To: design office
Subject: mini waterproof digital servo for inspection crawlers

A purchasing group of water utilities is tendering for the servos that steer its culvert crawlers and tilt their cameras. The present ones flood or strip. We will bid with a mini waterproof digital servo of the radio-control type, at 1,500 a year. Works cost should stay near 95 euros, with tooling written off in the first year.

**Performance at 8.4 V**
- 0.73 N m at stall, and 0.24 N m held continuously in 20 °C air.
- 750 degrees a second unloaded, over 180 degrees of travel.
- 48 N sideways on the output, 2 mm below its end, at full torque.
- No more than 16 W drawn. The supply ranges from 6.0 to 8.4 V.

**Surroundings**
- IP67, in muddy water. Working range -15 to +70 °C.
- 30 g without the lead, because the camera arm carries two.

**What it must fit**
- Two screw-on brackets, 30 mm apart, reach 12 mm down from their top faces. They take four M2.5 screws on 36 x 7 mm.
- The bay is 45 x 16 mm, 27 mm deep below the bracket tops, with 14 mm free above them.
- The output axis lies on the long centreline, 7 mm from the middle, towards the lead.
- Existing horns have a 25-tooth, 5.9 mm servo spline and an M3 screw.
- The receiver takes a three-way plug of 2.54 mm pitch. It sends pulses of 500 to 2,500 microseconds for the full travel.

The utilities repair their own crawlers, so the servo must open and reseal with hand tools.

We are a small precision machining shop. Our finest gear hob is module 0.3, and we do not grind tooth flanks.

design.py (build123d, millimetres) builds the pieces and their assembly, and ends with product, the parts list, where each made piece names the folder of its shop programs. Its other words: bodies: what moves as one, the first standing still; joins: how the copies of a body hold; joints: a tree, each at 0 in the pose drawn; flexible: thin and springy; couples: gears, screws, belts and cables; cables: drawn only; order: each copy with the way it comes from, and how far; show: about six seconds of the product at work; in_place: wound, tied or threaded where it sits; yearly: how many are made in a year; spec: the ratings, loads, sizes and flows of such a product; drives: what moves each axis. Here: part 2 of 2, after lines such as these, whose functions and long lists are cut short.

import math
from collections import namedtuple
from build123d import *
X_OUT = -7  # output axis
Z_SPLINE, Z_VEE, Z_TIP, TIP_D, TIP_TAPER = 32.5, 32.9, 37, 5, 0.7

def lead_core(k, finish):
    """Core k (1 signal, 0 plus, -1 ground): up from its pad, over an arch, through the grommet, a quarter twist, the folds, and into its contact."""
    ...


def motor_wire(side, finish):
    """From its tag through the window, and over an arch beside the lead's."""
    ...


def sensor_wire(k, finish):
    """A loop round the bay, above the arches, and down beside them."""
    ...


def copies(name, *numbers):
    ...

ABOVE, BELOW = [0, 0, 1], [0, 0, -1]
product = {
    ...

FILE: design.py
    # Stall: 5.4 mN m x 213 x 0.64 (four meshes and their journals, at a friction of 0.17) = 0.74 N m; a third of it, 0.66 A and 2.4 W in the warm winding, is asked for continuously, which the shell alone cannot cool.
    # Flank pressure at that load and at stall, in MPa: 680 and 1180 on the tempered second mesh; 1180 and 2060 on the third, 1030 and 1800 on the last, both hard.
    # Speed: the train's drag, 0.1 A, slows the motor to 26700 rpm; over 213 that is 750 degrees a second. The range is the controller's.
    "drives": [{"joint": "output", "by": ["Motor can-1", "Motor shaft-1"], "rated": 0.24, "peak": 0.73, "speed": 750, "brake": False}],
    # Supply: 6.0 to 8.4 V from the receiver, 1.9 A at stall, by the red and black cores (24 AWG) to J1 of the main board; the white core brings the pulse.
    # 3.3 V, 15 mA: from regulator U2 (50 mA), for controller U1 and the angle chip.
    # Motor: H-bridge Q1 to Q4 (5 A and more), whose low sides chop at 20 kHz, from J2 by a red and a black wire (28 AWG) to its tags. U1 reads
    # the current on shunt R6, and its own temperature under the motor: it caps the motor at 1.88 A, cuts back to 0.66 A after a second of stall, and stops the motor at 85 C.
    # Angle chip: from J1 of the sensor board by three wires (ground, 3.3 V, angle) to J3 of the main board.
    # There is no brake and no stop button: taking the supply away stops the drive.
    # The three cores are one flat lead, drawn into the grommet wet with sealant; the lip takes a pull, and the arch keeps it off the pads.
    "cables": [
        lead_core(1, "white plastic"), lead_core(0, "#d01818 plastic"), lead_core(-1, "black plastic"),
        motor_wire(1, "#d01818 plastic"), motor_wire(-1, "black plastic"),
        sensor_wire(-1, "black plastic"), sensor_wire(0, "#d01818 plastic"), sensor_wire(1, "yellow plastic"),
    ],
    "order": [
        {"put": ["Middle case-1"]},
        {"put": ["Large bush-1", "Small bush-1"], "from": ABOVE, "travel": 6},
        {"put": ["Lower bearing inner ring-1", "Lower bearing outer ring-1"], "from": ABOVE, "travel": 8},
        {"group": "motor", "steps": [{"put": ["Motor can-1", "Motor shaft-1"]}, {"put": ["Motor pinion-1"], "from": ABOVE, "travel": 4}]},
        {"put": ["@motor"], "from": BELOW, "travel": 22},
        {"put": copies("Short screw", 1, 2), "from": ABOVE, "travel": 10},
        {"put": ["Joint O-ring-1"], "from": ABOVE, "travel": 6},
        {"group": "first gear", "steps": [{"put": ["First pinion-1"]}, {"put": ["First wheel-1"], "from": BELOW, "travel": 3}]},
        {"put": ["@first gear"], "path": [[-1.5, 0, 0], [0, 0, 6]]},  # into the tower's slot, which centres it for the arbor
        {"group": "second gear", "steps": [{"put": ["Second wheel-1"]}, {"put": ["Second pinion-1"], "from": ABOVE, "travel": 4}]},
        {"put": ["@second gear"], "from": ABOVE, "travel": 6},
        {"group": "third gear", "steps": [{"put": ["Third wheel-1"]}, {"put": ["Third pinion-1"], "from": ABOVE, "travel": 8}]},
        {"put": ["@third gear"], "from": ABOVE, "travel": 14},
        {"group": "output", "steps": [
            {"put": ["Output gear-1"]},
            {"put": ["Upper bearing inner ring-1", "Upper bearing outer ring-1"], "from": ABOVE, "travel": 10},
            {"put": ["Sensor magnet-1"], "from": BELOW, "travel": 3}]},
        {"put": ["@output"], "from": ABOVE, "travel": 16},  # a tube anvil, 5.2 x 4.1, stands in the empty bay and backs the lower inner ring
        {"put": ["Spacer-1"], "from": ABOVE, "travel": 8},
        {"put": ["Shaft O-ring-1"], "from": ABOVE, "travel": 8},
        {"group": "top", "steps": [{"put": ["Top cover-1"]}, {"put": ["Large bush-2", "Small bush-2"], "from": BELOW, "travel": 12}]},
        {"put": ["@top"], "from": ABOVE, "travel": 20},
        {"put": ["Sensor board-1"], "from": BELOW, "travel": 16},
        {"put": copies("Short screw", 3, 4), "from": BELOW, "travel": 20},
        {"put": ["Grommet-1"], "path": [[5.5, 0, 0], [0, 0, -8]]},  # empty, boot first, from the bay outward; then the lead is threaded in
        {"put": ["Lead sealant-1"], "in_place": "poured"},
        {"group": "base", "steps": [
            {"put": ["Bottom cover-1"]},
            {"put": ["Insulator-1"], "from": ABOVE, "travel": 4},
            {"put": ["Joint O-ring-2"], "from": ABOVE, "travel": 4},
            {"put": ["Main board-1"], "from": ABOVE, "travel": 4}]},  # its eight wires are soldered first, with the board beside the open case
        {"put": ["@base"], "from": BELOW, "travel": 5},
        {"put": copies("Case screw", 1, 2, 3, 4), "from": BELOW, "travel": 26},
        {"put": ["Plug housing-1", *copies("Plug contact", 1, 2, 3)], "from": ABOVE, "travel": 10},
        {"put": ["Twist tie-1"], "in_place": "wound"},
    ],
    "show": [
        {"move": {"output": 90}, "seconds": 1.2}, {"move": {"output": -90}, "seconds": 2},
        {"move": {"output": 45}, "seconds": 1.2}, {"move": {"output": -30}, "seconds": 0.9}, {"move": {"output": 0}, "seconds": 0.7},
    ],
    "spec": {
        "grams": 30, "volts": 8.4, "watts": 16, "mates": [["Output gear-1", "M3"]],
        "ip": 67,
        "loads": [{"joint": "output", "newton_metres": 0.73}, {"on": "Output gear-1", "newtons": 48, "way": [0, 1, 0], "at": [X_OUT, 0, Z_TIP - 2]}],
    },
}
